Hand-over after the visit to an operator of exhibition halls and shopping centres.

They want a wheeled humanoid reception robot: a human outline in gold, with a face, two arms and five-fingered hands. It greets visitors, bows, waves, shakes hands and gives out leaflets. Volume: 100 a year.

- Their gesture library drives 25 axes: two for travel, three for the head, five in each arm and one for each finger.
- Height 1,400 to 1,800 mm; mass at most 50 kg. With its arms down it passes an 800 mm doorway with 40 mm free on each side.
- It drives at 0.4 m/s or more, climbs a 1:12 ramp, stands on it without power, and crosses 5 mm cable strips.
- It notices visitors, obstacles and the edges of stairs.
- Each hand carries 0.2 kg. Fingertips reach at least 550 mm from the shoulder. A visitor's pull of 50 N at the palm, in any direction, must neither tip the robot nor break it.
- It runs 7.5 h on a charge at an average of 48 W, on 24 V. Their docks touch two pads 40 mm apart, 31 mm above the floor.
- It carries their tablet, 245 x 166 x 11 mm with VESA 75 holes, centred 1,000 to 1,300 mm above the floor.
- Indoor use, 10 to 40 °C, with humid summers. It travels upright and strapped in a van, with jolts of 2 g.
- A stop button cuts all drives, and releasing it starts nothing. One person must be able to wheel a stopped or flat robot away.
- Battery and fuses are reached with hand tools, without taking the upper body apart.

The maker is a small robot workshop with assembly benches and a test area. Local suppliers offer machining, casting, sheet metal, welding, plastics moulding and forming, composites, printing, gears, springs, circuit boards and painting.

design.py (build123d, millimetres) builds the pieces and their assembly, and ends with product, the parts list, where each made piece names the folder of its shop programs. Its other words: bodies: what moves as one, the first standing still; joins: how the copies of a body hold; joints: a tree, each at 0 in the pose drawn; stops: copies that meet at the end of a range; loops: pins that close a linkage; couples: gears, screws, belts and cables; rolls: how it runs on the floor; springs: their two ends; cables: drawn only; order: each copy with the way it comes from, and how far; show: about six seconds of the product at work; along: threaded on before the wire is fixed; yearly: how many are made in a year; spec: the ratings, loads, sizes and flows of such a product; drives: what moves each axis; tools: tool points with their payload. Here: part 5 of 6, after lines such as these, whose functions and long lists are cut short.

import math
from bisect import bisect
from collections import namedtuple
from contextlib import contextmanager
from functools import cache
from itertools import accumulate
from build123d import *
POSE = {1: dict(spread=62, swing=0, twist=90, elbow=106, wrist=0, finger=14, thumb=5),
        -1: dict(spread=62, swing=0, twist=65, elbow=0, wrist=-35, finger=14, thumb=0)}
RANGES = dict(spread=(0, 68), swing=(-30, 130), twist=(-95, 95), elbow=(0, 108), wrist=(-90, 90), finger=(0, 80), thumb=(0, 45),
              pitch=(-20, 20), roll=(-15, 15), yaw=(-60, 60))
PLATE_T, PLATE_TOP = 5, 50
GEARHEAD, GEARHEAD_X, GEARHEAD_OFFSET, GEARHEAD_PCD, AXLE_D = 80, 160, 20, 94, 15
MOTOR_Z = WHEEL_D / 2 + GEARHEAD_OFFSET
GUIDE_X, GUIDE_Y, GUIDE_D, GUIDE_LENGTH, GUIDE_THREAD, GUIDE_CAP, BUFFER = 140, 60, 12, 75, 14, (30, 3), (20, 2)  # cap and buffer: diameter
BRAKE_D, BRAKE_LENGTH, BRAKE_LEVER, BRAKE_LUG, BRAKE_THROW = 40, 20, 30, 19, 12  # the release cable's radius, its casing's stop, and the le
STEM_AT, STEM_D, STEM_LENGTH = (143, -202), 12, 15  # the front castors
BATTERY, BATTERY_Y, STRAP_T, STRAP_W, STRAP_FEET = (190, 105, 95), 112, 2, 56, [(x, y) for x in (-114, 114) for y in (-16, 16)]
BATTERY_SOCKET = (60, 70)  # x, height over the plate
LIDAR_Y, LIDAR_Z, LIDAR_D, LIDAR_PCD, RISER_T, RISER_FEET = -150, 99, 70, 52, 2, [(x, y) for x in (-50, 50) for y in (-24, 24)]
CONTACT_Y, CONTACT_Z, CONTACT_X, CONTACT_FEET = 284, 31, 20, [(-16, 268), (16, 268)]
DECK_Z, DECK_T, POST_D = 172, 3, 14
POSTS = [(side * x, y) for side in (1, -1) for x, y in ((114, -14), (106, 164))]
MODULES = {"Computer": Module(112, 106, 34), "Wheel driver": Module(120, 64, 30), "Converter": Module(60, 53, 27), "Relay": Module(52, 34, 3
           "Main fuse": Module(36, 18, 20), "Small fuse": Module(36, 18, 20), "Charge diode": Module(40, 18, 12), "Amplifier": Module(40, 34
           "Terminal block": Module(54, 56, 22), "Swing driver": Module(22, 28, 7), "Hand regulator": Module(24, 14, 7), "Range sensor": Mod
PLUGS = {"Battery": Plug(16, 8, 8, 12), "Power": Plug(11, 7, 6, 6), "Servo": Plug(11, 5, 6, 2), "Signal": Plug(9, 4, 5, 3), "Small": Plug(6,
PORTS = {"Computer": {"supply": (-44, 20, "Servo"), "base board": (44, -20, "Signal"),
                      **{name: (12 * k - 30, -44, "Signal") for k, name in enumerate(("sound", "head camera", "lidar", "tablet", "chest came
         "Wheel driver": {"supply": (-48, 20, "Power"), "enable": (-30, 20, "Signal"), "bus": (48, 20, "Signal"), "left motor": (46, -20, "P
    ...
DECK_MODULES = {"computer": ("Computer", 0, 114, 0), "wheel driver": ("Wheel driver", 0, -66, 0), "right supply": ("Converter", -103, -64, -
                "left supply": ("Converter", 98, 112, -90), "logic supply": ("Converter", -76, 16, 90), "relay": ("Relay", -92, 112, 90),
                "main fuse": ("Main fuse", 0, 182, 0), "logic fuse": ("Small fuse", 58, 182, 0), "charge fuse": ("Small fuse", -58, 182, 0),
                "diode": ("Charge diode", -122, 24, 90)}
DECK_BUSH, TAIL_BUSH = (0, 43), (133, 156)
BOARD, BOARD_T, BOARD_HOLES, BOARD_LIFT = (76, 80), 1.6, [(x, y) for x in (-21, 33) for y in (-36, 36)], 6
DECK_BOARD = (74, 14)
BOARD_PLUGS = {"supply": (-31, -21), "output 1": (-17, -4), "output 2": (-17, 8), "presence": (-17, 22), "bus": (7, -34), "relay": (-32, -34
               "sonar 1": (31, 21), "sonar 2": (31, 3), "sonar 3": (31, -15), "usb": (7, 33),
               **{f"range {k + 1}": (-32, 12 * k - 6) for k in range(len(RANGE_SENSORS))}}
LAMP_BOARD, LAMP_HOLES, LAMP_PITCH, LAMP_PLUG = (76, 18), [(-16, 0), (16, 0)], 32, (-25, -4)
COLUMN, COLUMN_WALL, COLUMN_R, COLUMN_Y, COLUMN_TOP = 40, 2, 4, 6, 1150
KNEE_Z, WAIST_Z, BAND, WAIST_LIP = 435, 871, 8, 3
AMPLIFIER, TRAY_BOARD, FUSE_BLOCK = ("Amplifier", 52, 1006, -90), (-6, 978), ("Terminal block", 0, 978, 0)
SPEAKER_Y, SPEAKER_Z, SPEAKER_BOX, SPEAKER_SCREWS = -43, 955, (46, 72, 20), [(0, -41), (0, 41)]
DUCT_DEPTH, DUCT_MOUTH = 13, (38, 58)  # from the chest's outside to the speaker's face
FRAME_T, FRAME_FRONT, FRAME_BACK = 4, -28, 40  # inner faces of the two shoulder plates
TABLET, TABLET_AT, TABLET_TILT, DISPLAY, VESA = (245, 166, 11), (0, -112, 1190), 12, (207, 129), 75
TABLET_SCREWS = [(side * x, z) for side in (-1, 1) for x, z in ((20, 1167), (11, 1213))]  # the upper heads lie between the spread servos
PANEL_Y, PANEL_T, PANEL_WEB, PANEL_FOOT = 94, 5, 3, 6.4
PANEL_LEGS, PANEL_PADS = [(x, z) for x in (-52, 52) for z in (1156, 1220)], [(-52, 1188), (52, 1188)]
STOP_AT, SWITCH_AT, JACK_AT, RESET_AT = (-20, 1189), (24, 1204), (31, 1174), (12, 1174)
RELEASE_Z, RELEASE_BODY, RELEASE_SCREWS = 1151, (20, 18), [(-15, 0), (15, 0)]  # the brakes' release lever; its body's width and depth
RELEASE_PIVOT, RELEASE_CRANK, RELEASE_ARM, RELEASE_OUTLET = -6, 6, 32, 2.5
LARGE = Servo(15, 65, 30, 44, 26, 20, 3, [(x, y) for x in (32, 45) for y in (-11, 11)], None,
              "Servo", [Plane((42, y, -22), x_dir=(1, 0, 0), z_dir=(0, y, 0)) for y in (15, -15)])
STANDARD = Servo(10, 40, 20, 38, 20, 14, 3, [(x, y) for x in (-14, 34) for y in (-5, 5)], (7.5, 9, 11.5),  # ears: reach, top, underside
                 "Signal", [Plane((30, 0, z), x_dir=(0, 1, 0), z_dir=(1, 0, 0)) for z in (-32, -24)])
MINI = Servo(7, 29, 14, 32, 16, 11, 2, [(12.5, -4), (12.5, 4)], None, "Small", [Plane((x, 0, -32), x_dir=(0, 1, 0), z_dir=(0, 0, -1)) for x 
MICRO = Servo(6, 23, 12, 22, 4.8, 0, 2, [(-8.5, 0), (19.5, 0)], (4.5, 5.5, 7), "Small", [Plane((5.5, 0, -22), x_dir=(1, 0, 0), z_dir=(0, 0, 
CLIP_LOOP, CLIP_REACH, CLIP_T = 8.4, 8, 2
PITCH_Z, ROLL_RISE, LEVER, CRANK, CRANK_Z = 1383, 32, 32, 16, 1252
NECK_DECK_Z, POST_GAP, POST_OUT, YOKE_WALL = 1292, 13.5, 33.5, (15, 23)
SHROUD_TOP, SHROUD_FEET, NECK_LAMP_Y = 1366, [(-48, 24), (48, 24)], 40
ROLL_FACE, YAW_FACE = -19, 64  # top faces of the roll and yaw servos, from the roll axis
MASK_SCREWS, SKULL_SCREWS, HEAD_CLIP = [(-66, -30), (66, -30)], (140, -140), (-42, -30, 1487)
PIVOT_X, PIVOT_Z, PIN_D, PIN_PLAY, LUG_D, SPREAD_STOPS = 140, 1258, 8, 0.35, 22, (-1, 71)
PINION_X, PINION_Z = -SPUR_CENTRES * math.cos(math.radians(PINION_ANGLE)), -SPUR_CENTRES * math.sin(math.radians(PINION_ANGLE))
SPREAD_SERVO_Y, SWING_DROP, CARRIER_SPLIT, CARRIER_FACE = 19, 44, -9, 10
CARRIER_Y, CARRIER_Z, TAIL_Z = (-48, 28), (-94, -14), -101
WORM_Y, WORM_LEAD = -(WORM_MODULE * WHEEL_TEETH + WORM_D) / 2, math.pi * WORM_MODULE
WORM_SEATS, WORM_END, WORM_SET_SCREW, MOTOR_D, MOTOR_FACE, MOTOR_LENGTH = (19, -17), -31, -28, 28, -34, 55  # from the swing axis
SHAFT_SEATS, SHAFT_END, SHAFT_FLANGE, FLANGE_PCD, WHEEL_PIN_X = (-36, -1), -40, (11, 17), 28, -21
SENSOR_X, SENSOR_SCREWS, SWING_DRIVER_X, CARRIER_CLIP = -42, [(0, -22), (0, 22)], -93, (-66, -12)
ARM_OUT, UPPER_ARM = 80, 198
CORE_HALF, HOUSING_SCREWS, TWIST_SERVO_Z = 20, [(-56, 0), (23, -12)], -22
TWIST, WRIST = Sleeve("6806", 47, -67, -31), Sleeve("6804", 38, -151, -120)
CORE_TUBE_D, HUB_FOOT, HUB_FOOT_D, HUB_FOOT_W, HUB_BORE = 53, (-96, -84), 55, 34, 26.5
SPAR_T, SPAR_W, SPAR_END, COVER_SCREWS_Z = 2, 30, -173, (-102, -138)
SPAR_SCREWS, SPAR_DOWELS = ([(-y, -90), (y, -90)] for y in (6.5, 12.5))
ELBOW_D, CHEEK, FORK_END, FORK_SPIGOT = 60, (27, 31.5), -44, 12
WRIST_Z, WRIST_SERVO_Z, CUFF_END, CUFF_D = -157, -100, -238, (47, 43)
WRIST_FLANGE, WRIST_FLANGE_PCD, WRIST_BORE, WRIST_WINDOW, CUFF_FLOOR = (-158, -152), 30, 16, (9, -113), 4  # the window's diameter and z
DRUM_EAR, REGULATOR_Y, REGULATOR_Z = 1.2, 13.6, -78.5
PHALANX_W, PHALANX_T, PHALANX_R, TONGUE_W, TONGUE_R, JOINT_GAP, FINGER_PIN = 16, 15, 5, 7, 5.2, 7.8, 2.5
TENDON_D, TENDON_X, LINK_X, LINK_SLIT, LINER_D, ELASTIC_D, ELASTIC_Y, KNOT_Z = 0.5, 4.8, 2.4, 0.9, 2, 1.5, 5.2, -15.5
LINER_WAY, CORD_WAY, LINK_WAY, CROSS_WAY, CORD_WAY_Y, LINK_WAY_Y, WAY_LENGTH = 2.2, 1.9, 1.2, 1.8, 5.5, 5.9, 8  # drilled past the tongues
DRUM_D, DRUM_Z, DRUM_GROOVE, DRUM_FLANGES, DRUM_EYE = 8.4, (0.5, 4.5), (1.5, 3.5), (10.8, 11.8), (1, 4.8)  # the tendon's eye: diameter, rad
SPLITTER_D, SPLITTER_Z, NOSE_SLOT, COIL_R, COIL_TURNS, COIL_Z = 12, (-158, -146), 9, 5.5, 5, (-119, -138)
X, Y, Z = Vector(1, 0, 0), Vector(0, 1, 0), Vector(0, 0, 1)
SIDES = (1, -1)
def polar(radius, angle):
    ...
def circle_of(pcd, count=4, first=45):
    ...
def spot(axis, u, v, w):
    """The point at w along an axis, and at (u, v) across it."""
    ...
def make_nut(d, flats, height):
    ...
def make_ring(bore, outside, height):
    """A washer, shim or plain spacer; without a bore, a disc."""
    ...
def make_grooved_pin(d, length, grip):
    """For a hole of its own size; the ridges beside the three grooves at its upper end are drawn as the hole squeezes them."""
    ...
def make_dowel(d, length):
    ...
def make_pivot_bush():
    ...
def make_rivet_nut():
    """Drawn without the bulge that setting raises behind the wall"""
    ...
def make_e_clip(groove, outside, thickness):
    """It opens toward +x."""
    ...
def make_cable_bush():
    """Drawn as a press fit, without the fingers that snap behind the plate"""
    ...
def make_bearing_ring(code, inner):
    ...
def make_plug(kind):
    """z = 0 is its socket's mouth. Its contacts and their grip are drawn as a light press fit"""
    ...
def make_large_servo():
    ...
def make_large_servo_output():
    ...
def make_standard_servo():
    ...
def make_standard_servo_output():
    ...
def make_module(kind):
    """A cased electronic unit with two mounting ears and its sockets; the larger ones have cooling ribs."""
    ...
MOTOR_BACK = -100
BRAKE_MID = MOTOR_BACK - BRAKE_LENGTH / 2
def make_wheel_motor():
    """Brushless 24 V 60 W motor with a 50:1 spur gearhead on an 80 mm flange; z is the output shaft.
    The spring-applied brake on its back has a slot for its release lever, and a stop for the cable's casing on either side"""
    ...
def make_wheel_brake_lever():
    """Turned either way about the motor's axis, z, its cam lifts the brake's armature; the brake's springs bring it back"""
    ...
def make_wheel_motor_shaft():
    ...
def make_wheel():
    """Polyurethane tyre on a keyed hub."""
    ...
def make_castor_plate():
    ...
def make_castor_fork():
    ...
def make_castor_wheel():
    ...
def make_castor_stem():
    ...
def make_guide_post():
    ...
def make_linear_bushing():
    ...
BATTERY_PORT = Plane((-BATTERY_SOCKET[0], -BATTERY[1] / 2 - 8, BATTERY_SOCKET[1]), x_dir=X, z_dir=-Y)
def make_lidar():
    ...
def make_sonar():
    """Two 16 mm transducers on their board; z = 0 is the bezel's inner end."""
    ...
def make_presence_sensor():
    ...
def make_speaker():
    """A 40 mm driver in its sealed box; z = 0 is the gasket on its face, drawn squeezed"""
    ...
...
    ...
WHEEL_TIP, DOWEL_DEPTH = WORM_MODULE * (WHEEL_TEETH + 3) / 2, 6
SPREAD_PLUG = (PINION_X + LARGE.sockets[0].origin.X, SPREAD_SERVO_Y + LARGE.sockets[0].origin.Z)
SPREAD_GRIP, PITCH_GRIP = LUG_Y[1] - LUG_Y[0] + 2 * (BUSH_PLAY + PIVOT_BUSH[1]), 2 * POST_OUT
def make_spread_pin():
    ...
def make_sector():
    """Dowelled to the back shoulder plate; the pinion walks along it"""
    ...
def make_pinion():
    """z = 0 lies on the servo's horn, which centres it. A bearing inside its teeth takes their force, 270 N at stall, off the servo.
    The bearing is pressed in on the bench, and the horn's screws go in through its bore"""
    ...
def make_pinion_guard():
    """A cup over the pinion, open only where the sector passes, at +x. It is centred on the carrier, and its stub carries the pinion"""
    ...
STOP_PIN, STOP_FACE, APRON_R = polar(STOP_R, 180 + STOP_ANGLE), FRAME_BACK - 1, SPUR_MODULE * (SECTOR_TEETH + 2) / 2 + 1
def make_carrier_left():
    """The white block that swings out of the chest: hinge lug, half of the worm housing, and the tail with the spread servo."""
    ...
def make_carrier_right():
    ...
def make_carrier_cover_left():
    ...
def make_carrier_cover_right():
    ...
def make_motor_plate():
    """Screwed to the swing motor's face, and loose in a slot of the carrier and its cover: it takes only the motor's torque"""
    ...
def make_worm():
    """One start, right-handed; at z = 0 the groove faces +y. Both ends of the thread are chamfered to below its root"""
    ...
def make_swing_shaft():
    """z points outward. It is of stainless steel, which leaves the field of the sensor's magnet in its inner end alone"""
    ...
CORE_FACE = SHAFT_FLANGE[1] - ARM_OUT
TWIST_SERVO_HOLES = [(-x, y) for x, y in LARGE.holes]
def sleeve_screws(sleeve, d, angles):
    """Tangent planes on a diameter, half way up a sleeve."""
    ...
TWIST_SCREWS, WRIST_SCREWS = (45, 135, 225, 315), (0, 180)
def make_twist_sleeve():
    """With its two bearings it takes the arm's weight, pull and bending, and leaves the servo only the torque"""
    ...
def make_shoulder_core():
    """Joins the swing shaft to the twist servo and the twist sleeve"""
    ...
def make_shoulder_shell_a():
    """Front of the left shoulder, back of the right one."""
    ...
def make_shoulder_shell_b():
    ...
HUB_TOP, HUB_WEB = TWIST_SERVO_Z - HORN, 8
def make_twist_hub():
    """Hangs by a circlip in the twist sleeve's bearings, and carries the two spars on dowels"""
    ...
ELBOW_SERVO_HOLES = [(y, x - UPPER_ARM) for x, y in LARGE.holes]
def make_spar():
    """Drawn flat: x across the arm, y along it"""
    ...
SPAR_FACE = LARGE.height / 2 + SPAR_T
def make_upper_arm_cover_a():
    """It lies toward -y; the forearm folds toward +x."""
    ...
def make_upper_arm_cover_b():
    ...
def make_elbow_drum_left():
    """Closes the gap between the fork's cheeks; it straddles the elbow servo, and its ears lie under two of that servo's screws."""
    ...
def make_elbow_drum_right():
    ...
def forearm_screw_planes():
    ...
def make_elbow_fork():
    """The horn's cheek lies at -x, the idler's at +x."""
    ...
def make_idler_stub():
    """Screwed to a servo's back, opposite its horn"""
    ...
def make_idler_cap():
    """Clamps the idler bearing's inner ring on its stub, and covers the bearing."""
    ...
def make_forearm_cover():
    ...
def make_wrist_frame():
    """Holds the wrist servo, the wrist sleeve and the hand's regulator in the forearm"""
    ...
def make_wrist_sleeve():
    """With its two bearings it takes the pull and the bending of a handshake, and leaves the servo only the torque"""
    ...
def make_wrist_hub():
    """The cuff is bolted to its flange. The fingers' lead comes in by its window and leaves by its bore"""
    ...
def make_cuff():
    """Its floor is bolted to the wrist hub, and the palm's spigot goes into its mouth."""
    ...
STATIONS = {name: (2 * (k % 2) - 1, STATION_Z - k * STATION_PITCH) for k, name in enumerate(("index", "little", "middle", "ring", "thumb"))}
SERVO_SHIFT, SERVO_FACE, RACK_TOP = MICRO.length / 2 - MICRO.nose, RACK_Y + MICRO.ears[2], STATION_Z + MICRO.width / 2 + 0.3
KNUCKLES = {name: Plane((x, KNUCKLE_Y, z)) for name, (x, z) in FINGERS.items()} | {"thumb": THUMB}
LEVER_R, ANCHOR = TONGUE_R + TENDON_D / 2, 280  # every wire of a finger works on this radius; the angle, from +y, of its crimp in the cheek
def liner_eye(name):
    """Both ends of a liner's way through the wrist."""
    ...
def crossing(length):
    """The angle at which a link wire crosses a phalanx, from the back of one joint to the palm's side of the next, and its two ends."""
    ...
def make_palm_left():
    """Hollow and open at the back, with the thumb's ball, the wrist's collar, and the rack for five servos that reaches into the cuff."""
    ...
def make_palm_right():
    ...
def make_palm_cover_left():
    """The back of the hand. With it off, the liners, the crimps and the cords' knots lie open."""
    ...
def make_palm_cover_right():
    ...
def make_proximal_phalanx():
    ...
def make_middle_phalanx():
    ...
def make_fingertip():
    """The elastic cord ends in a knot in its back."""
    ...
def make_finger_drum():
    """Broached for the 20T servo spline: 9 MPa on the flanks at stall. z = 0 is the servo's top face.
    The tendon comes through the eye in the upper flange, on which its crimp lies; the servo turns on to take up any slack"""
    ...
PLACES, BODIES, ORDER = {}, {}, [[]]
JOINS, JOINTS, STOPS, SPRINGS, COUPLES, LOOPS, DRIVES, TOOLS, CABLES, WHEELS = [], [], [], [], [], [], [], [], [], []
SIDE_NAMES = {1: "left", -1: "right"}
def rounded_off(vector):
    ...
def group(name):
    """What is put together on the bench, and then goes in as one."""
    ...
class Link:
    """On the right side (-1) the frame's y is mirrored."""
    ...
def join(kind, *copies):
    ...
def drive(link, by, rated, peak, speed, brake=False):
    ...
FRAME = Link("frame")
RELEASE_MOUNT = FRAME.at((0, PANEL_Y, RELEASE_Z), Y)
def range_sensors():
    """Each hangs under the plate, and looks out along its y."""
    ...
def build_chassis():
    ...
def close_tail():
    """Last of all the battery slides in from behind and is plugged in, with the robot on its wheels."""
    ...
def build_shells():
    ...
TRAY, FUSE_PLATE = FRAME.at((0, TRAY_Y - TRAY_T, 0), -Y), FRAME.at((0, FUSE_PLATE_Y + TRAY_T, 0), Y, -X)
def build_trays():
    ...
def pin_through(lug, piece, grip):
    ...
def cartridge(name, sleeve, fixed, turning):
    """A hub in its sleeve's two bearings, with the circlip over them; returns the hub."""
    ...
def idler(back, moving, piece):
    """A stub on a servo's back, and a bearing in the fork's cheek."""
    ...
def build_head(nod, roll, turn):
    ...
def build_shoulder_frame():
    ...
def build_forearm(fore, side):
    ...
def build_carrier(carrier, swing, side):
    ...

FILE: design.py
def build_arm(side):
    name, pose = SIDE_NAMES[side], POSE[side]
    root = Link("frame", Rot(0, 0, 90 - 90 * side), side)
    carrier = root.hinge(f"{name} spread", (PIVOT_X, 0, PIVOT_Z), -Y, RANGES["spread"], pose["spread"])
    swing = carrier.hinge(f"{name} swing", (0, 0, -SWING_DROP), -X, RANGES["swing"], pose["swing"])
    shoulder = swing.at((ARM_OUT, 0, 0))
    upper = shoulder.hinge(f"{name} twist", (0, 0, 0), Z, RANGES["twist"], pose["twist"])
    fore = upper.hinge(f"{name} elbow", (0, 0, -UPPER_ARM), -X, RANGES["elbow"], pose["elbow"])
    with group(f"{name} arm"):
        build_carrier(carrier, swing, side)
        shoulder.put("Shoulder core", X)
        shoulder.screws("Cap screw", 4, 12, circle_of(FLANGE_PCD), X, CORE_FACE + 7)
        mount = shoulder.at((0, 0, TWIST_SERVO_Z), -Z, -X)
        servo = mount.servo("Large", upper.at((0, 0, TWIST_SERVO_Z), -Z), -Z)
        drive(upper, servo, 2, 6, 60)
        with group(f"{name} twist bearings"):
            hub = cartridge("Twist", TWIST, shoulder, upper)
            for way in SIDES:
                upper.dowels(hub, 3, 8, SPAR_DOWELS, X, way * (LARGE.height / 2 - DOWEL_DEPTH), way)
        upper.bring([f"@{name} twist bearings"], -Z, 50)
        shoulder.screws("Button screw", 3, 8, sleeve_screws(TWIST, CORE_TUBE_D, TWIST_SCREWS))
        upper.screws("Cap screw", 3, 12, circle_of(LARGE.horn_pcd, 4, 0), Z, HUB_TOP - HUB_WEB, -1)
        shoulder.screws("Button screw", 3, 10, TWIST_SERVO_HOLES, Z, TWIST_SERVO_Z - 5, -1)  # last, so that the servo lines up with the hub
        mount.servo_plugs(servo, LARGE)
        for way, shell in ((-side, "a"), (side, "b")):
            shoulder.put(f"Shoulder shell {shell}", Y * way)
            shoulder.screws("Tapping screw", 2.9, 9.5, HOUSING_SCREWS, Y, way * (CORE_HALF + 3), way)
        for way in SIDES:
            spar = upper.at((way * LARGE.height / 2, 0, 0), X * way, Y * way * side)
            with group(f"{name} spar {SIDE_NAMES[way]}"):
                join("press", spar.put("Spar"), *(upper.at((way * LARGE.height / 2, 0, z), X * way).put("Clinch nut", -Z, 10) for z in COVER_SCREWS_Z))
            spar.bring([f"@{name} spar {SIDE_NAMES[way]}"])
            upper.screws("Button screw", 3, 8, SPAR_SCREWS, X, way * SPAR_FACE, way)
        mount = upper.at((-LARGE.height / 2, 0, -UPPER_ARM), -X, Z)
        servo = mount.servo("Large", fore.at((-LARGE.height / 2, 0, 0), -X, Z), -X)
        drive(fore, servo, 2, 6, 60)
        mount.servo_plugs(servo, LARGE)
        upper.screws("Button screw", 3, 8, ELBOW_SERVO_HOLES, X, -SPAR_FACE, -1)
        upper.screws("Button screw", 3, 8, ELBOW_SERVO_HOLES[2:], X, SPAR_FACE)
        upper.at((0, 0, -UPPER_ARM)).put(f"Elbow drum {name}", -Z, 70)
        upper.screws("Button screw", 3, 8, ELBOW_SERVO_HOLES[:2], X, SPAR_FACE + DRUM_EAR)
        fork = fore.put("Elbow fork", (0, *polar(1, pose["elbow"] / 3 - 90)), 70)
        fore.screws("Button screw", 3, 8, circle_of(LARGE.horn_pcd, 4, 0), X, -CHEEK[1], -1)
        fore.screws("Button screw", 4, 10, [(0, 0)], X, -CHEEK[1], -1)
        idler(upper.at((LARGE.height / 2, 0, -UPPER_ARM), X), fore, fork)
        for way, cover in ((-side, "a"), (side, "b")):
            upper.at((0, 0, 0), Z, -Y).put(f"Upper arm cover {cover}", Y * (-side if cover == "a" else side))
            upper.screws("Button screw", 3, 10, [(0, z) for z in COVER_SCREWS_Z], X, way * (SPAR_FACE + 4), way)
        hand = build_forearm(fore, side)
        fore.bring([f"@{name} forearm"], -Z)
        fore.screws("Tapping screw", 2.2, 6.5, forearm_screw_planes())
    FRAME.bring([f"@{name} arm"], path=[[0, 0, -5], [side * 120, 0, 0]])
    pin_through(FRAME.at((side * PIVOT_X, COLUMN_Y, PIVOT_Z), -Y, Z), "Spread pin", SPREAD_GRIP)
    carrier.screws("Cap screw", 6, 12, [STOP_PIN], Y, STOP_FACE)  # from behind, through its slot
    return root, carrier, shoulder, upper, fore, hand


def close_chest():
    with group("chest front"):
        chest = FRAME.put("Chest front")
        join("glue", chest, FRAME.at(camera_plane()).put("Chest camera"), FRAME.at(microphone_plane().offset(-5.5)).put("Microphone", -Z, 10))
        for side, name in SIDE_NAMES.items():
            join("glue", chest, FRAME.put(f"Speaker duct {name}", -speaker_plane(side).z_dir))
            baffle = FRAME.at(speaker_plane(side)).at((0, 0, -DUCT_DEPTH), -Z)
            baffle.put("Speaker")
            baffle.screws("Tapping screw", 2.9, 9.5, SPEAKER_SCREWS, Z, 2)
    FRAME.bring(["@chest front"], -Y, 130)
    FRAME.screws("Tapping screw", 2.9, 13, chest_screw_planes(-1))
    tablet = FRAME.at(TABLET_PLANE)
    with group("tablet"):
        FRAME.put("Tablet bracket")
        tablet.unit([(f"Tablet {part}", tablet) for part in ("case", "bezel", "display")])
        tablet.screws("Button screw", 4, 10, VESA_HOLES, Z, -4, -1)
    FRAME.bring(["@tablet"], -Y, 90)
    FRAME.screws("Tapping screw", 3.5, 13, TABLET_SCREWS, Y, FRAME_FRONT)
    with group("switches"):
        panel = FRAME.put("Switch panel")
        for piece, place, t in (("Stop button", STOP_AT, PANEL_T), ("Charge socket", JACK_AT, PANEL_WEB), ("Reset button", RESET_AT, PANEL_WEB)):
            FRAME.at(spot(Y, *place, PANEL_Y), Y).put(piece, Z, 45)
            FRAME.at(spot(Y, *place, PANEL_Y - t), -Y).put(f"{piece} nut")
        join("snap", panel, FRAME.at(spot(Y, *SWITCH_AT, PANEL_Y), Y).put("Main switch"))
        release = RELEASE_MOUNT.hinge("brake release", (0, 0, RELEASE_PIVOT), -X, (0, RELEASE_THROW), holds_by=["Release housing-1", "Release handle-1"])
        RELEASE_MOUNT.unit([("Release housing", RELEASE_MOUNT), ("Release handle", release.at(z=(0, *polar(1, 90 + RELEASE_THROW / 2))))])
        RELEASE_MOUNT.screws("Tapping screw", 2.9, 9.5, RELEASE_SCREWS, Z, 2)
    FRAME.bring(["@switches"], Y)
    FRAME.screws("Cap screw", 3, 10, PANEL_LEGS, Y, FRAME_BACK + FRAME_T + PANEL_FOOT)
    with group("chest back"):
        join("crimp", FRAME.put("Chest back"), *(FRAME.at(plane).put("Rivet nut", Z, 15) for plane in lid_nut_planes()))
    FRAME.bring(["@chest back"], Y, 130)
    FRAME.screws("Tapping screw", 2.9, 13, chest_screw_planes(1))
    FRAME.put("Fuse lid", Y)
    FRAME.screws("Button screw", 4, 12, lid_screw_planes())
    return release


# ================================================================ cables
# Every lead is made up beforehand, with a keyed plug at each end that isn't moulded into its sensor, switch or motor. The loom is tied to
# the column and the plates every 100 mm; the ties, and the plugs on the four boards, are left out

MAIN, POWER, ARM_LEAD = (7, "red rubber"), (6, "red rubber"), (4, "black rubber")  # cores of 4, 2.5 and 0.75 mm2
LEAD, SIGNAL = (3, "black rubber"), (3, "grey rubber")  # 0.5 and 0.14 mm2
TENDON, LINER, ELASTIC = (TENDON_D, "stainless steel"), (LINER_D, "white plastic"), (ELASTIC_D, "black rubber")  # nylon-coated 7 x 19 strand, PTFE tube
BOWDEN, BOWDEN_WIRE, BOWDEN_BEND = (4, "black plastic"), (1.2, "stainless steel"), 40
SLANT = Vector(0.7, 0.7, 0.7)  # from core to core of a lead that turns in all three directions
CORES, SERVO_CORE, ARM_CORE, HAND_CORE, FINGER_CORE = ("red", "black", "yellow"), 1.5, 1.8, 1.2, 0.9  # over the insulation; 0.5, 0.75, 0.35 and 0.14 mm2


def cable(kind, *route, bend=None):
    """A cable along corners, each in the frame of the link named before it; the corners are rounded to its bend radius."""
    corners, link = [], FRAME
    for item in route:
        if isinstance(item, Link):
            link = item
        else:
            corners.append((link.name, link.point(item)))
    legs = [b[1] - a[1] for a, b in zip(corners, corners[1:])]
    room = [leg.length * (0.9 if k in (0, len(legs) - 1) else 0.48) for k, leg in enumerate(legs)]
    stops = [(*corners[0], legs[0])]
    for k, (body, corner) in enumerate(corners[1:-1]):
        before, after = legs[k].normalized(), legs[k + 1].normalized()
        cut = min((bend or 3 * kind[0] + 1) * math.tan(math.radians(before.get_angle(after)) / 2) + 0.3, *room[k:k + 2])
        stops += [(body, corner - before * cut, before), (body, corner + after * cut, after)]
    stops.append((*corners[-1], legs[-1]))
    CABLES.append({"d": kind[0], "finish": kind[1], "through": [[body, rounded_off(p), rounded_off(way.normalized())] for body, p, way in stops]})


def ribbon(across, *route, cores=CORES, d=SERVO_CORE):
    """The three cores of a servo's or sensor's lead, side by side: supply, return and data."""
    for k, colour in enumerate(cores):
        shift = across * d * (k - (len(cores) - 1) / 2)
        cable((d, f"{colour} rubber"), *(item if isinstance(item, Link) else Vector(item) + shift for item in route))


def twin(across, *route, d=1):
    ribbon(across, *route, cores=CORES[:2], d=d)


def wound(x, first, last, z=0):
    """Corners of a wire that lies on a finger's pulley at z, between two angles from +y toward +z."""
    count = max(math.ceil(abs(last - first) / 30), 1)
    step = (last - first) / count
    return [(x, y, z + rise) for y, rise in (polar(LEVER_R / math.cos(math.radians(step / 2)), first + step * (k + 0.5)) for k in range(count))]


def finger_wires(hand, name, links, lengths, drum, bent):
    """The tendon runs from its drum through a liner to the knuckle's pulley, and each link wire from a tongue to the pulley of the next joint.
    They leave every pulley at a tangent, slide over no edge, and end in crimps."""
    way, z = STATIONS[name]
    knuckle, mouth = hand.at(KNUCKLES[name]), JOINT_GAP + WAY_LENGTH
    to_crimp = lambda first: [*wound(TENDON_X, first, ANCHOR - 15), (TENDON_X, *polar(LEVER_R, ANCHOR))]
    liner = [hand, *liner_eye(name), knuckle, (TENDON_X, -LEVER_R, 46 if name == "thumb" else 30), (TENDON_X, -LEVER_R, JOINT_GAP)]
    cable(LINER, *liner)  # flared at both ends
    cable(TENDON, hand.on(drum), (-way * (SERVO_SHIFT + (DRUM_D + TENDON_D) / 2), SERVO_FACE + sum(DRUM_GROOVE) / 2, z), *liner, links[0], *to_crimp(180 + bent))
    for k, length in enumerate(lengths[:-1]):
        angle, top = crossing(length)[0], -lengths[k - 1] * k
        start = [knuckle, (LINK_X, LINK_WAY_Y, mouth)] if k == 0 else [links[k - 1], (LINK_X, LEVER_R, top + JOINT_GAP + 4)]
        cable(TENDON, *start, links[k], *wound(LINK_X, bent, -angle), links[k + 1], *to_crimp(180 - angle + bent))
    cord = [knuckle, (0, ELASTIC_Y, mouth), (0, ELASTIC_Y, 1)]
    for link, length in zip(links, lengths):
        cord += [link, (0, ELASTIC_Y, -1), (0, ELASTIC_Y, KNOT_Z if link is links[-1] else 1 - length)]
    cable(ELASTIC, *cord)


DECK = FRAME.at((0, 0, DECK_Z + DECK_T))


def on_module(link, module, port, rise):
    """The last two corners of a cable that comes down on its plug, from a height over the plate that carries the module."""
    kind, *place = module
    x, y, plug = PORTS[kind][port]
    (u, v), = turn_and_shift([(x, y)], *place)
    return [link.point((u, v, rise)), link.point((u, v, MODULES[kind].height + 1 + PLUGS[plug].grip))]


def on_deck(role, port, rise=56):
    return on_module(DECK, DECK_MODULES[role], port, rise)


def on_amplifier(port, rise):
    return on_module(TRAY, AMPLIFIER, port, rise)


def on_fuses(port, rise):
    return on_module(FUSE_PLATE, FUSE_BLOCK, port, rise)


def from_fuses(port, rise, x, z):
    """Up from the fuse block, which leaves its window free, and forward past the column at (x, z), over the tray."""
    over, plug = on_fuses(port, rise)
    return [plug, over, (over.X, over.Y, z - 24), (x, over.Y - 12, z), (x, -48, z)]


def on_board(link, at, plug, rise):
    """Down into a socket; the USB plug goes into the end of the module."""
    (x, y), top = turn_and_shift([BOARD_PLUGS[plug]], *at)[0], BOARD_LIFT + BOARD_T
    corners = [(x, y + 26, rise), (x, y + 26, top + 5), (x, y, top + 5)] if plug == "usb" else [(x, y, rise), (x, y, top)]
    return [link.point(corner) for corner in corners]


def base_plug(plug, rise=50):
    return on_board(DECK, DECK_BOARD, plug, rise)


def chest_plug(plug, rise=40):
    return on_board(TRAY, TRAY_BOARD, plug, rise)


def behind(plane, *depths):
    return [plane.from_local_coords((0, 0, -depth)) for depth in depths]


def riser(x, y):
    """Up beside the column, between the spokes of the two rings."""
    return [(x, y, 330), (x, y, WAIST_Z + 26)]


def lay_battery_cables():
    """Three leads leave the battery's plug, and come up behind the deck to their fuses."""
    x, y, z = BATTERY_SOCKET[0], BATTERY_Y - BATTERY_PORT.origin.Y + PLUGS["Battery"].grip, PLATE_TOP + BATTERY_SOCKET[1]
    down = on_deck("main fuse", "in", 52)
    cable(MAIN, (x, y, z), (x, 229, z), (down[0].X, 229, z), (down[0].X, 229, down[0].Z), *down)
    for shift, behind_deck, fuse in ((5.5, 206, "logic fuse"), (-5.5, 204, "charge fuse")):
        down = on_deck(fuse, "in", 36)
        cable(LEAD, (x + shift, y, z), (x + shift, behind_deck, z), (down[0].X, behind_deck, 158), (down[0].X, behind_deck, down[0].Z), *down)
    cable(LEAD, *on_deck("diode", "out", 28)[::-1], (-115, 70, 203), (-114, 150, 203), (-84, 168, 212), *on_deck("charge fuse", "out", 37))
    for side in SIDES:
        x, (u, v) = side * CONTACT_X, (-TAIL_BUSH[0] + side * 1.5, TAIL_BUSH[1] + side * 1.5 - 3)
        down = [p + X * side * 1.3 for p in on_deck("diode", "dock", 36)]
        cable((2.5, f"{CORES[side < 0]} rubber"), (x, CONTACT_Y, CONTACT_Z), (x, CONTACT_Y - 30, CONTACT_Z), (side * 2, v, CONTACT_Z), (u, v, CONTACT_Z),
              (u, v, 186), (down[0].X, 128, 196), (down[0].X, 70, down[0].Z), *down)

def lay_base_cables():
    cable(MAIN, *on_deck("main fuse", "out", 66)[::-1], *on_deck("relay", "in", 66))
    cable(POWER, *on_deck("relay", "wheels", 62)[::-1], (-92, 10, 237), *on_deck("wheel driver", "supply", 62))
    cable(POWER, *on_deck("relay", "right rail", 62)[::-1], *on_deck("right supply", "in", 62))
    cable(POWER, *on_deck("relay", "left rail", 62)[::-1], (-50, 116, 262), (50, 124, 262), *on_deck("left supply", "in", 58))
    cable(LEAD, *on_deck("logic supply", "computer", 52)[::-1], *on_deck("computer", "supply", 52))
    cable(LEAD, *on_deck("logic supply", "board", 44)[::-1], (-34, -22, 219), (20, -22, 219), *base_plug("supply", 44))
    cable(SIGNAL, *on_deck("computer", "base board", 50)[::-1], *base_plug("usb", 50))
    cable(SIGNAL, *base_plug("bus", 46)[::-1], *on_deck("wheel driver", "bus", 46))
    cable(SIGNAL, *base_plug("output 1", 56)[::-1], (54, 104, 231), *on_deck("relay", "coil", 56))
    cable(SIGNAL, *base_plug("relay", 72)[::-1], (-40, -26, 247), *on_deck("relay", "mirror", 72))
    cable(LEAD, *((x, y, LIDAR_Z + 12) for x, y in ((0, LIDAR_Y + LIDAR_D / 2), (0, -50), (34, -20), (34, 38))),
          (*DECK_BUSH, 140), (*DECK_BUSH, 226), *on_deck("computer", "lidar", 51))
    cable((2, "green rubber"), *base_plug("supply", 30)[::-1], (*POSTS[0], DECK_Z + DECK_T + 30), (*POSTS[0], DECK_Z + DECK_T + 3))  # chassis to 0 V
    for k, plane in enumerate(sonar_planes()):
        back = behind(plane, SONAR_SLEEVE + 3, SONAR_SLEEVE + 18)
        cable(SIGNAL, *back, (back[1].X * 0.65, -134 + 4 * k, 216), (76 + 4 * k, -104, 226), *base_plug(f"sonar {3 - k}", 51 + 4 * k))
    cable(SIGNAL, *behind(presence_plane(), 14, 30), (16, -60, 450), (16, -60, 330), *base_plug("presence", 80))
    for k, sensor in enumerate(range_sensors()):
        side, half = SIDES[k % 2], MODULES["Range sensor"].width / 2
        x, y = (side * 3, LIDAR_Y) if k < 2 else (side * TAIL_BUSH[0], TAIL_BUSH[1] + 4)
        below = [] if k < 2 else [(side * 36, y, 37)]
        z = 234 + 4 * k
        above = [(x, y, 72), (side * 14, -109, 72), (side * 14, -109, z), (32, -40, z)] if k < 2 else [(x, y, 190), (side * 70, 146, 226), (38, 110, z)]
        cable(SIGNAL, sensor, (0, -half, 8), (0, -half - 18, 8), FRAME, *below, (x, y, 30), *above, *base_plug(f"range {k + 1}", 59 + 4 * k))


def lay_drive_cables(sprung, lever, handle):
    """The leads of a wheel's motor and brake, and the Bowden cable from the release lever, which comes down round the deck's side."""
    side, name, back = sprung.side, SIDE_NAMES[sprung.side], GEARHEAD_X + MOTOR_BACK
    up = on_deck("wheel driver", f"{name} motor", 56)[::-1]
    cable((5, "black rubber"), *up, (up[1].X, -122, up[1].Z), (up[1].X, -122, 152), sprung, (34, 29, 152), (34, 29, MOTOR_Z), (back, 29, MOTOR_Z))
    up = on_deck("wheel driver", f"{name} brake", 46)[::-1]
    cable(LEAD, *up, (up[1].X, -112, up[1].Z), (up[1].X, -112, 156), sprung, (24, 16, 146), (24, 0, MOTOR_Z), (back - BRAKE_LENGTH, 0, MOTOR_Z))
    x, z, outlet, depth = GEARHEAD_X + BRAKE_MID, MOTOR_Z + BRAKE_LEVER, side * RELEASE_OUTLET, RELEASE_PIVOT - RELEASE_CRANK
    casing = [RELEASE_MOUNT, (outlet, RELEASE_BODY[0] / 2, depth), FRAME, (outlet, PANEL_Y + depth, 1100), (side * 72, 44, 1020), *riser(side * 72, 44)[::-1],
              (side * 150, 44, 215), (side * 150, 44, z), (side * x, 30, z), sprung, (x, BRAKE_LUG, z)]
    cable(BOWDEN, *casing, bend=BOWDEN_BEND)
    cable(BOWDEN_WIRE, RELEASE_MOUNT.on(handle), (outlet, 0, depth), *casing, lever, (0, 0, BRAKE_LEVER), bend=BOWDEN_BEND)
    COUPLES.append({"follows": lever.name, "drive": handle.name, "ratio": RELEASE_CRANK / BRAKE_LEVER, "cable": True})


def lay_loom():
    for side, name in SIDE_NAMES.items():
        cable(POWER, *on_deck(f"{name} supply", "out", 76)[::-1], (side * 50, 60, 290), *riser(side * 20, 66), *on_fuses(f"{name} rail", 48))
    cable(LEAD, *on_deck("logic supply", "out", 66)[::-1], *riser(-9, 64), *on_fuses("logic", 40))
    cable(SIGNAL, *on_deck("computer", "chest board", 66)[::-1], *riser(44, -40), (16, -68, 925), *chest_plug("usb", 50))
    cable(SIGNAL, *on_deck("computer", "sound", 66)[::-1], (52, 50, 280), *riser(52, -30), (52, -53, 925), *on_amplifier("usb", 36))
    cable(LEAD, *from_fuses("board", 46, -42, 1046), *chest_plug("supply", 38))
    cable(SIGNAL, *from_fuses("bus", 46, -37, 1044), *chest_plug("bus", 44))
    cable(LEAD, *from_fuses("sound", 42, 50, 1044), *on_amplifier("supply", 34))
    for side, name in SIDE_NAMES.items():
        top = [speaker_plane(side).from_local_coords((0, SPEAKER_BOX[1] / 2 + rise, -DUCT_DEPTH - 12)) for rise in (24, 0)]
        twin(SLANT, *on_amplifier(f"{name} speaker", 46)[::-1], (side * 70, -66, 1016), *top)
    twin(X, *behind(microphone_plane(), 5.5, 16), (34, -54, 1240), (34, -62, 1060), *on_amplifier("microphone", 36))
    cable(LEAD, *behind(camera_plane(), 20, 36), (36, -24, 1062), (36, 14, 1050), *riser(36, 20)[::-1], *on_deck("computer", "chest camera", 70))
    from_tablet = lambda side: [*((3 * side, y, TABLET_AT[2]) for y in (TABLET_AT[1], -6)),
                                *((21 * side, y, z) for y, z in ((-8, 1169), (-21, 1154), (-21, 1090)))]
    cable((4, "black rubber"), *from_tablet(1), (31, -16, 1056), (31, 16, 1046), *riser(30, 18)[::-1], (30, 44, 280), *on_deck("computer", "tablet", 76))
    cable(LEAD, *from_tablet(-1), (-47, -21, 1050), *from_fuses("tablet", 42, -47, 1050)[-2::-1])
    from_panel = lambda x, y, down: [(x, y, 1110), (*down, 1056), *riser(*down)[::-1]]
    stop = [(STOP_AT[0] + x, PANEL_Y - 32, STOP_AT[1] - 9.5) for x in (-2.5, 2.5)]  # the stop button's two contacts
    cut_out = [(x, PANEL_Y - RELEASE_BODY[1], RELEASE_Z) for x in (-5, 3)]  # the release lever's switch
    twin(X, stop[0], *from_panel(*stop[0][:2], (-58, 66)), *on_deck("relay", "stop", 74))
    twin(X, stop[1], (*stop[1][:2], RELEASE_Z), (cut_out[0][0], 66, RELEASE_Z), cut_out[0])
    twin(X, cut_out[1], (cut_out[1][0], 66, RELEASE_Z), *from_panel(cut_out[1][0], 66, (-54, 64)), (-56, 40, 290), *on_deck("wheel driver", "enable", 84))
    twin(X, (RESET_AT[0], PANEL_Y - 15, RESET_AT[1]), (RESET_AT[0], 70, RESET_AT[1]), *from_panel(RESET_AT[0], 70, (-53, 68)), *on_deck("relay", "reset", 68))
    for sink, x in ((("logic fuse", "out"), 3), (("logic supply", "in"), -3)):
        cable(LEAD, (SWITCH_AT[0] + x, PANEL_Y - 17, SWITCH_AT[1]), (SWITCH_AT[0] + x, 56, SWITCH_AT[1]), *from_panel(SWITCH_AT[0] + x, 56, (x - 66, 60)),
              *on_deck(*sink, 62))
    twin(X, (JACK_AT[0], PANEL_Y - 13, JACK_AT[1]), (JACK_AT[0], 63, JACK_AT[1]), *from_panel(JACK_AT[0], 63, (-62, 64)),
         *on_deck("diode", "socket", 76), d=SERVO_CORE)


def lay_neck_cables(nod, roll, head):
    def to_neck(x, y):
        return [(x * 7, -48, 1062), (x * 7, -21, 1078), (x * 3, -21, 1102), (x * 3, -21, 1156), (x, y - 12, 1178), (x, y - 12, 1222), (x, y, 1244),
                (x, y, NECK_DECK_Z + 10)]

    end = STANDARD.length - STANDARD.nose + PLUGS["Signal"].grip
    first, second = (-plane.origin.Z for plane in STANDARD.sockets)
    up_the_front = lambda port, x, z: [*from_fuses(port, 43, x, z), (x, -44, 1250), (x, -42, 1281)]
    x = PITCH_SERVO_X + first
    ribbon(X, *up_the_front("pitch", x, 1062), (x, 38.5, 1281), (x, 38.5, CRANK_Z), (x, CRANK_Y + end, CRANK_Z))
    ribbon(SLANT, *up_the_front("head", 40, 1068), (41, 4, 1281), (43, 4, NECK_DECK_Z + 12), (40, 32, NECK_DECK_Z + 24), (18, 36, 1352), (18, 34, 1384),
           nod, (40, 18, 14), (44, ROLL_FACE + second, 18), (44, ROLL_FACE + second, ROLL_RISE), (end, ROLL_FACE + second, ROLL_RISE))
    ribbon(SLANT, nod, (end, ROLL_FACE + first, ROLL_RISE), (end + 12, ROLL_FACE + first, ROLL_RISE), roll, (42, 18, 24), (20, 47, YAW_FACE - first),
           (0, 47, YAW_FACE - first), (0, end, YAW_FACE - first))
    lamp = (LAMP_PLUG[0], NECK_LAMP_Y + LAMP_PLUG[1], NECK_DECK_Z + 3 + BOARD_T)
    twin(SLANT, *chest_plug("output 1", 32)[::-1], *to_neck(5, 24), (0, 34, 1316), (*lamp[:2], 1316), lamp)
    x, y, z = HEAD_CLIP[0] + CLIP_REACH, HEAD_CLIP[1], HEAD_CLIP[2] - CLIP_LOOP / 2
    yaw_loop = lambda dz: [(-5, 32, 1376), nod, (-26, 30, 22), roll, (-32, 8, 40 + dz), (-62, 16, 52 + dz), head, (-62, 4, z - 4 + dz),
                           (x, y + 20, z + dz), (x, y - 18, z + dz)]
    plug = [(LAMP_PLUG[0], depth, LAMP_Z + LAMP_PLUG[1]) for depth in (LAMP_Y - 16, LAMP_Y - BOARD_T)]
    twin(X, *chest_plug("output 2", 28)[::-1], *to_neck(-5, 24), *yaw_loop(-1.7), (LAMP_PLUG[0], LAMP_Y + 6, LAMP_Z - 14),
         (LAMP_PLUG[0], LAMP_Y - 16, LAMP_Z - 14), *plug)
    cable(SIGNAL, *on_deck("computer", "head camera", 72)[::-1], *riser(-30, 22), (-32, 14, 1046), *to_neck(-5, 19)[1:], *yaw_loop(0.6),
          (-26, -56, 1492), (-22, -56, HEAD_CAMERA_Z - 4), (0, -68, HEAD_CAMERA_Z), (0, HEAD_CAMERA_Y + 9, HEAD_CAMERA_Z))


def lay_arm_cables(root, carrier, shoulder, upper, fore, hand):
    """Two leads feed an arm, each from its own fuse: one the spread servo and the swing driver, one the rest. Both have a slack loop for each axis."""
    side, name, black = root.side, SIDE_NAMES[root.side], ["black"] * 3
    out, along = LARGE.width / 2 + PLUGS["Servo"].grip, LARGE.sockets[0].origin.X
    flank, cap = CARRIER_SPLIT - MOTOR_D / 2 - 1.5, MOTOR_FACE - MOTOR_LENGTH - SWING_DROP
    clip = (CARRIER_CLIP[1] - CLIP_REACH, TAIL_Z - CLIP_LOOP / 2 - 0.1)

    def on_driver(port, rise):
        x, y, plug = PORTS["Swing driver"][port]
        return [(SWING_DRIVER_X + y, x, TAIL_Z - z) for z in (rise, MODULES["Swing driver"].height + 1 + PLUGS[plug].grip)]

    cable(ARM_LEAD, *from_fuses(f"{name} shoulder", 39, side * 56, 1054), root, (64, -44, 1190), (70, -42, 1226), (68, -3, 1228), (78, -3, 1186),
          carrier, (*SPREAD_PLUG, PINION_Z + out + 18), (*SPREAD_PLUG, PINION_Z + out))
    ribbon(Y, carrier, (*SPREAD_PLUG, PINION_Z - out), (*SPREAD_PLUG, TAIL_Z - 20), *on_driver("bus", 20), cores=black, d=ARM_CORE)
    twin(Y, carrier, *on_driver("motor", 17)[::-1], (-72, 8, TAIL_Z - 17), (-52, 6, TAIL_Z - 6), (flank, WORM_Y, CARRIER_Z[0] - 7), (flank, WORM_Y, cap - 6),
         (CARRIER_SPLIT - 4, WORM_Y, cap - 6), (CARRIER_SPLIT - 4, WORM_Y, cap), d=SERVO_CORE)
    ribbon(SLANT, carrier, (SENSOR_X - 5, 0, -SWING_DROP), (-53, 0, -SWING_DROP), (-53, -28, -SWING_DROP - 4), (-53, -28, -80),
           (-102, -25, TAIL_Z - 15), *on_driver("sensor", 15), d=1)
    ribbon(SLANT, *from_fuses(f"{name} arm", 35, side * 64, 1046), root, (74, -46, 1180), (84, -40, 1214), (92, -20, 1200),
           carrier, (-70, -32, -36), (-84, -32, -70), (-84, -32, clip[1]), (-78, *clip), (-54, *clip), (-30, -46, -101), (16, -48, -101),
           shoulder, (-40, -80, -62), (-38, -80, -28), (-46, -52, -24), (-along, -25, -24), (-along, -25, 0), (-along, -out, 0), cores=black, d=ARM_CORE)
    z, beside = along - UPPER_ARM, out + 2.8
    twist_loop = [(0, 21, -84), (0, 21, -138), (0, 4, -138), (0, 4, -106), (0, -12, -106), (0, -12, -128), (0, -beside, -144), (0, -beside, z + 3), (0, -out, z)]
    ribbon(X, shoulder, (-along, out, 0), (-along, 25, 0), (-along, 25, -14), (-16, 27, -14), (0, 28.2, -26), (0, 28.2, -72),
           upper.on(shoulder), *upper_turn(POSE[side]["twist"]), upper, *twist_loop, d=ARM_CORE)
    round_nose = [(0, y, z - UPPER_ARM) for y, z in (polar(25, -angle) for angle in range(20, POSE[side]["elbow"] + 80, 25))]
    elbow_loop = [(0, 0, -29), (0, 0, -45), (-14, -12 * side, -58), (-19, -11 * side, -92), (-19, 11 * side, -92), (-17, 15 * side, -60)]
    regulator = REGULATOR_Z + MODULES["Hand regulator"].length / 2
    ribbon(X, upper, (0, out, z), (0, beside, z - 3), (0, beside, -192), *round_nose, fore, *elbow_loop,
           *((0, side * (REGULATOR_Y + 5.5), z) for z in (regulator + 7, regulator)), d=ARM_CORE)
    plug = WRIST_SERVO_Z + MINI.height + PLUGS["Small"].grip
    x, y, z = MINI.sockets[0].origin.X, side * (REGULATOR_Y + 3), regulator - 5  # the regulator has one lead for the wrist, and one for the hand
    ribbon(SLANT, fore, (7, y, z), (x + 2, y, z), (x + 2, side * 13, plug + 7), (x, 0, plug + 7), (x, 0, plug), d=HAND_CORE)
    for k, colour in enumerate(CORES):
        start = [(across, y, z - side * (k - 1) * HAND_CORE) for across in (-7, -13)]
        cable((HAND_CORE, f"{colour} rubber"), fore, *start, *wrist_loop(fore, hand, k - 1), *wrist_coil(k - 1), bend=COIL_R)
    back = SERVO_FACE - MICRO.height - PLUGS["Small"].grip
    trunk = back - 3.2
    for lane, (_, z) in zip((0, 1, -1, 2, -2), STATIONS.values()):  # from the splitter, the five leads lie side by side behind the servos
        x, layer = 3 * FINGER_CORE * lane, lane % 2
        aside, top = [(x, trunk, z + 10)] if lane else [], RACK_TOP + 1 + layer
        ribbon(X, hand, (0, back, z), (0, trunk, z), *aside, (x, trunk, top), (x / 2, -8, top), (x / 2, -1 - layer, top),
               (x / 2, -1 - layer, SPLITTER_Z[0]), d=FINGER_CORE)


def upper_turn(twist):
    """The lead's way round the twist hub, to where it goes down into the upper arm."""
    return [(*polar(24, 90 - angle), -76) for angle in range(twist - 25, 10, -25)]


def wrist_loop(fore, hand, core):
    """A core of the fingers' lead lies in a U round the wrist hub; the fold rolls by half of the wrist's angle."""
    wrist, shift = POSE[fore.side]["wrist"], HAND_CORE * core
    r, high, low = 14.4 + shift, WRIST_SERVO_Z - 5, WRIST_WINDOW[1] - 1 - shift
    fold = 90 + wrist / 2
    out = [(*polar(r, 180 + fold * k / 2), high) for k in range(3)]
    back = [(*polar(r, 180 + fold + (wrist - fold) * k / 2), low) for k in range(2)]
    down = [(-13, shift, WRIST_SERVO_Z + rise) for rise in (22, 8)]
    return [*down, *out, *back, hand, (-r - 2, 0, low), (-COIL_R, 0, low)]


def wrist_coil(core):
    """Tied at the hub's window, the lead goes on as a retractile coil in the bore: 170 long, it lets the hand come out until its plug lies in the open.

    The plug's housing is clipped on once the lead is threaded."""
    shift, count, (top, bottom) = HAND_CORE * core, 4 * COIL_TURNS, COIL_Z
    turns = [(*polar(COIL_R * math.sqrt(2), 90 - 90 * k), top + (bottom - top) * k / count - shift) for k in range(count + 1)]
    return [*turns, (shift, 0, bottom - 1 - shift), (shift, 0, SPLITTER_Z[1] + PLUGS["Signal"].grip)]


def lay_cables(drives, release, neck, head, arms):
    lay_battery_cables()
    lay_base_cables()
    for links in drives:
        lay_drive_cables(*links, release)
    lay_loom()
    lay_neck_cables(*neck[:2], head)
    for links in arms.values():
        lay_arm_cables(*links)


def hand_shape(side, grip):
    """The thumb and the index finger close to a pinch, the others further."""
    return {f"{SIDE_NAMES[side]} {name}": grip * share for name, share in dict(thumb=0.1, index=0.4, middle=0.5, ring=1, little=1).items()}


SHOW = [
    {"move": {"roll": 300, "left spread": -50, "right spread": -54, "left twist": -90, "right twist": -65, "left elbow": -80,
              "head yaw": 22, "neck roll": 5}, "seconds": 1.6},
    {"move": {"right swing": 45, "right elbow": 45, "right wrist": -50, "neck pitch": 15}, "seconds": 1.1},
    {"move": {**hand_shape(-1, 40), "right elbow": 58, "neck pitch": 0}, "seconds": 0.7},
    {"move": {**hand_shape(-1, 0), "right elbow": 42, "left swing": 70, "left spread": -30, "left elbow": -10,
              "left wrist": 80, "head yaw": 55}, "seconds": 1.2},
    {"move": {**hand_shape(1, 50), "left twist": -60, "neck roll": 14}, "seconds": 0.7},
    {"move": {**hand_shape(1, 0), **{f"{name} {axis}": 0 for name in SIDE_NAMES.values() for axis in ("spread", "swing", "twist", "elbow", "wrist")},
              "head yaw": 0, "neck roll": 0}, "seconds": 1.4},
]


def made(folder, material, finish):
    return {"folder": folder, "material": material, "finish": finish}


def bought(name, grams, finish, threads=None):
    return {"bought": name, "grams": grams, "finish": finish, **({"threads": threads} if threads else {})}


def standard(name, finish="steel"):
    return {"bought": name, "finish": finish}


if __name__ == "__main__":
    drives = build_chassis()
    build_shells()
    build_trays()
    neck = build_shoulder_frame()
    arms = {side: build_arm(side) for side in SIDES}
    release = close_chest()
    head = build_head(*neck)
    close_tail()
    lay_cables(drives, release, neck, head, arms)
    assembly = Compound(children=[
        PLACES["Chassis plate"][0] * make_chassis_plate(),  # Chassis plate-1
        PLACES["Column foot"][0] * make_column_foot(),  # Column foot-1
        PLACES["Column"][0] * make_column(),  # Column-1
        PLACES["Contact block"][0] * make_contact_block(),  # Contact block-1
        *[place * make_charging_contact() for place in PLACES["Charging contact"]],  # Charging contact
        PLACES["Lidar riser"][0] * make_lidar_riser(),  # Lidar riser-1
        PLACES["Battery strap"][0] * make_battery_strap(),  # Battery strap-1
        *[place * make_deck_post() for place in PLACES["Deck post"]],  # Deck post
        PLACES["Deck"][0] * make_deck(),  # Deck-1
        *[place * make_controller_board() for place in PLACES["Controller board"]],  # Controller board
        *[place * make_motor_bracket() for place in PLACES["Motor bracket"]],  # Motor bracket
        *[place * make_drive_shoe() for place in PLACES["Drive shoe"]],  # Drive shoe
        *[place * make_wheel_spring() for place in PLACES["Wheel spring"]],  # Wheel spring
        PLACES["Skirt"][0] * make_skirt(),  # Skirt-1
        *[place * make_nut_plate() for place in PLACES["Nut plate"]],  # Nut plate
        PLACES["Slot border"][0] * make_slot_border(),  # Slot border-1
        *[place * make_sonar_bezel() for place in PLACES["Sonar bezel"]],  # Sonar bezel
        PLACES["Knee ring"][0] * make_knee_ring(),  # Knee ring-1
        PLACES["Hip shell"][0] * make_hip_shell(),  # Hip shell-1
        PLACES["Waist ring"][0] * make_waist_ring(),  # Waist ring-1
        PLACES["Equipment tray"][0] * make_equipment_tray(),  # Equipment tray-1
        PLACES["Fuse plate"][0] * make_fuse_plate(),  # Fuse plate-1
        PLACES["Back shoulder plate"][0] * make_back_shoulder_plate(),  # Back shoulder plate-1
        *[place * make_sector() for place in PLACES["Sector"]],  # Sector
        PLACES["Neck yoke"][0] * make_neck_yoke(),  # Neck yoke-1
        PLACES["Neck crank"][0] * make_neck_crank(),  # Neck crank-1
        PLACES["Neck rod"][0] * make_neck_rod(),  # Neck rod-1
        PLACES["Pitch block"][0] * make_pitch_block(),  # Pitch block-1
        PLACES["Pitch pin"][0] * make_pitch_pin(),  # Pitch pin-1
        *[place * make_lamp_board() for place in PLACES["Lamp board"]],  # Lamp board
        PLACES["Neck shroud"][0] * make_neck_shroud(),  # Neck shroud-1
        PLACES["Shoulder block left"][0] * make_shoulder_block_left(),  # Shoulder block left-1
        PLACES["Shoulder block right"][0] * make_shoulder_block_right(),  # Shoulder block right-1
        PLACES["Front shoulder plate"][0] * make_front_shoulder_plate(),  # Front shoulder plate-1
        *[place * make_frame_spacer() for place in PLACES["Frame spacer"]],  # Frame spacer
        PLACES["Carrier left"][0] * make_carrier_left(),  # Carrier left-1
        *[place * make_pinion() for place in PLACES["Pinion"]],  # Pinion
        *[place * make_pinion_guard() for place in PLACES["Pinion guard"]],  # Pinion guard
        *[place * make_worm() for place in PLACES["Worm"]],  # Worm
        *[place * make_motor_plate() for place in PLACES["Motor plate"]],  # Motor plate
        *[place * make_swing_shaft() for place in PLACES["Swing shaft"]],  # Swing shaft
        PLACES["Carrier cover left"][0] * make_carrier_cover_left(),  # Carrier cover left-1
        *[place * make_shoulder_core() for place in PLACES["Shoulder core"]],  # Shoulder core
        *[place * make_twist_sleeve() for place in PLACES["Twist sleeve"]],  # Twist sleeve
        *[place * make_twist_hub() for place in PLACES["Twist hub"]],  # Twist hub
        *[place * make_shoulder_shell_a() for place in PLACES["Shoulder shell a"]],  # Shoulder shell a
        *[place * make_shoulder_shell_b() for place in PLACES["Shoulder shell b"]],  # Shoulder shell b
        *[place * make_spar() for place in PLACES["Spar"]],  # Spar
        PLACES["Elbow drum left"][0] * make_elbow_drum_left(),  # Elbow drum left-1
        *[place * make_elbow_fork() for place in PLACES["Elbow fork"]],  # Elbow fork
        *[place * make_idler_stub() for place in PLACES["Idler stub"]],  # Idler stub
        *[place * make_idler_cap() for place in PLACES["Idler cap"]],  # Idler cap
        *[place * make_upper_arm_cover_a() for place in PLACES["Upper arm cover a"]],  # Upper arm cover a
        *[place * make_upper_arm_cover_b() for place in PLACES["Upper arm cover b"]],  # Upper arm cover b
        PLACES["Palm left"][0] * make_palm_left(),  # Palm left-1
        *[place * make_proximal_phalanx() for place in PLACES["Proximal phalanx"]],  # Proximal phalanx
        *[place * make_fingertip() for place in PLACES["Fingertip"]],  # Fingertip
        *[place * make_finger_drum() for place in PLACES["Finger drum"]],  # Finger drum
        *[place * make_middle_phalanx() for place in PLACES["Middle phalanx"]],  # Middle phalanx
        PLACES["Palm cover left"][0] * make_palm_cover_left(),  # Palm cover left-1
        *[place * make_wrist_frame() for place in PLACES["Wrist frame"]],  # Wrist frame
        *[place * make_wrist_sleeve() for place in PLACES["Wrist sleeve"]],  # Wrist sleeve
        *[place * make_wrist_hub() for place in PLACES["Wrist hub"]],  # Wrist hub
        *[place * make_forearm_cover() for place in PLACES["Forearm cover"]],  # Forearm cover
        *[place * make_cuff() for place in PLACES["Cuff"]],  # Cuff
        *[place * make_spread_pin() for place in PLACES["Spread pin"]],  # Spread pin
        PLACES["Carrier right"][0] * make_carrier_right(),  # Carrier right-1
        PLACES["Carrier cover right"][0] * make_carrier_cover_right(),  # Carrier cover right-1
        PLACES["Elbow drum right"][0] * make_elbow_drum_right(),  # Elbow drum right-1
        PLACES["Palm right"][0] * make_palm_right(),  # Palm right-1
        PLACES["Palm cover right"][0] * make_palm_cover_right(),  # Palm cover right-1
        PLACES["Chest front"][0] * make_chest_front(),  # Chest front-1
        PLACES["Tablet bracket"][0] * make_tablet_bracket(),  # Tablet bracket-1
        PLACES["Switch panel"][0] * make_switch_panel(),  # Switch panel-1
        PLACES["Chest back"][0] * make_chest_back(),  # Chest back-1
        PLACES["Fuse lid"][0] * make_fuse_lid(),  # Fuse lid-1
        PLACES["Speaker duct left"][0] * make_speaker_duct_left(),  # Speaker duct left-1
        PLACES["Speaker duct right"][0] * make_speaker_duct_right(),  # Speaker duct right-1
        PLACES["Roll fork"][0] * make_roll_fork(),  # Roll fork-1
        PLACES["Yaw cap"][0] * make_yaw_cap(),  # Yaw cap-1
        PLACES["Head frame"][0] * make_head_frame(),  # Head frame-1
        PLACES["Face mask"][0] * make_face_mask(),  # Face mask-1
        PLACES["Light ring"][0] * make_light_ring(),  # Light ring-1
        PLACES["Light dome"][0] * make_light_dome(),  # Light dome-1
        PLACES["Eye lens left"][0] * make_eye_lens_left(),  # Eye lens left-1
        PLACES["Eye lens right"][0] * make_eye_lens_right(),  # Eye lens right-1
        PLACES["Skull"][0] * make_skull(),  # Skull-1
        PLACES["Battery door"][0] * make_battery_door(),  # Battery door-1
        PLACES["Hatch"][0] * make_hatch(),  # Hatch-1
        *[place * make_cable_bush() for place in PLACES["Cable bush"]],  # Cable bush
        *[place * make_nut(6, 10, 7) for place in PLACES["Lock nut M6"]],  # Lock nut M6
        *[place * make_castor_plate() for place in PLACES["Castor plate"]],  # Castor plate
        *[place * make_castor_fork() for place in PLACES["Castor fork"]],  # Castor fork
        *[place * make_castor_wheel() for place in PLACES["Castor wheel"]],  # Castor wheel
        *[place * make_castor_stem() for place in PLACES["Front castor stem"]],  # Front castor stem
        *[place * make_castor_fork() for place in PLACES["Front castor fork"]],  # Front castor fork
        *[place * make_castor_wheel() for place in PLACES["Front castor wheel"]],  # Front castor wheel
        *[place * make_nut(STEM_D, 18, 6) for place in PLACES["Front castor nut"]],  # Front castor nut
        *[place * make_module("Range sensor") for place in PLACES["Range sensor"]],  # Range sensor
        PLACES["Lidar"][0] * make_lidar(),  # Lidar-1
        PLACES["Computer"][0] * make_module("Computer"),  # Computer-1
        PLACES["Wheel driver"][0] * make_module("Wheel driver"),  # Wheel driver-1
        *[place * make_module("Converter") for place in PLACES["Converter"]],  # Converter
        PLACES["Relay"][0] * make_module("Relay"),  # Relay-1
        PLACES["Main fuse"][0] * make_module("Main fuse"),  # Main fuse-1
        *[place * make_module("Small fuse") for place in PLACES["Small fuse"]],  # Small fuse
        PLACES["Charge diode"][0] * make_module("Charge diode"),  # Charge diode-1
        *[place * make_ring(3.2, 6, BOARD_LIFT) for place in PLACES["Board spacer"]],  # Board spacer
        *[place * make_wheel_motor() for place in PLACES["Wheel motor"]],  # Wheel motor
        *[place * make_wheel_motor_shaft() for place in PLACES["Wheel motor shaft"]],  # Wheel motor shaft
        *[place * make_wheel_brake_lever() for place in PLACES["Wheel brake lever"]],  # Wheel brake lever
        *[place * make_guide_post() for place in PLACES["Guide post"]],  # Guide post

        *[place * make_linear_bushing() for place in PLACES["Linear bushing"]],  # Linear bushing
        *[place * make_ring(GUIDE_D, *BUFFER) for place in PLACES["Buffer"]],  # Buffer
        *[place * make_ring(6.4, *GUIDE_CAP) for place in PLACES["Guide cap"]],  # Guide cap
        *[place * make_wheel() for place in PLACES["Drive wheel"]],  # Drive wheel
        *[place * make_ring(6.6, 22, 2) for place in PLACES["Wheel washer"]],  # Wheel washer
        *[place * make_plug("Servo") for place in PLACES["Servo plug"]],  # Servo plug
        *[place * make_plug("Signal") for place in PLACES["Signal plug"]],  # Signal plug
        *[place * make_plug("Power") for place in PLACES["Power plug"]],  # Power plug
        *[place * make_sonar() for place in PLACES["Sonar"]],  # Sonar
        *[place * make_rivet_nut() for place in PLACES["Rivet nut"]],  # Rivet nut
        PLACES["Presence sensor"][0] * make_presence_sensor(),  # Presence sensor-1
        *[place * make_ring(5.3, SLEEVES[5], COLUMN - COLUMN_WALL) for place in PLACES["Sleeve M5"]],  # Sleeve M5
        *[place * make_ring(6.3, SLEEVES[6], COLUMN - COLUMN_WALL) for place in PLACES["Sleeve M6"]],  # Sleeve M6
        *[place * make_nut(5, 8, 6.2) for place in PLACES["Lock nut M5"]],  # Lock nut M5
        PLACES["Amplifier"][0] * make_module("Amplifier"),  # Amplifier-1
        PLACES["Terminal block"][0] * make_module("Terminal block"),  # Terminal block-1
        *[place * make_speaker() for place in PLACES["Speaker"]],  # Speaker
        *[place * make_pivot_bush() for place in PLACES["Pivot bush"]],  # Pivot bush
        *[place * make_dowel(4, 12) for place in PLACES["Dowel 4x12"]],  # Dowel 4x12
        *[place * make_standard_servo() for place in PLACES["Standard servo"]],  # Standard servo
        *[place * make_standard_servo_output() for place in PLACES["Standard servo output"]],  # Standard servo output
        *[place * make_grooved_pin(4, 16, 3.5) for place in PLACES["Grooved pin 4x16"]],  # Grooved pin 4x16
        *[place * make_bearing_ring("688", False) for place in PLACES["Bearing 688 outer ring"]],  # Bearing 688 outer ring
        *[place * make_bearing_ring("688", True) for place in PLACES["Bearing 688 inner ring"]],  # Bearing 688 inner ring
        *[place * make_e_clip(7, 14, 0.9) for place in PLACES["E-clip 7"]],  # E-clip 7
        *[place * make_angle_sensor() for place in PLACES["Angle sensor"]],  # Angle sensor
        *[place * make_large_servo() for place in PLACES["Large servo"]],  # Large servo
        *[place * make_large_servo_output() for place in PLACES["Large servo output"]],  # Large servo output
        *[place * make_bearing_ring("6706", False) for place in PLACES["Bearing 6706 outer ring"]],  # Bearing 6706 outer ring
        *[place * make_bearing_ring("6706", True) for place in PLACES["Bearing 6706 inner ring"]],  # Bearing 6706 inner ring
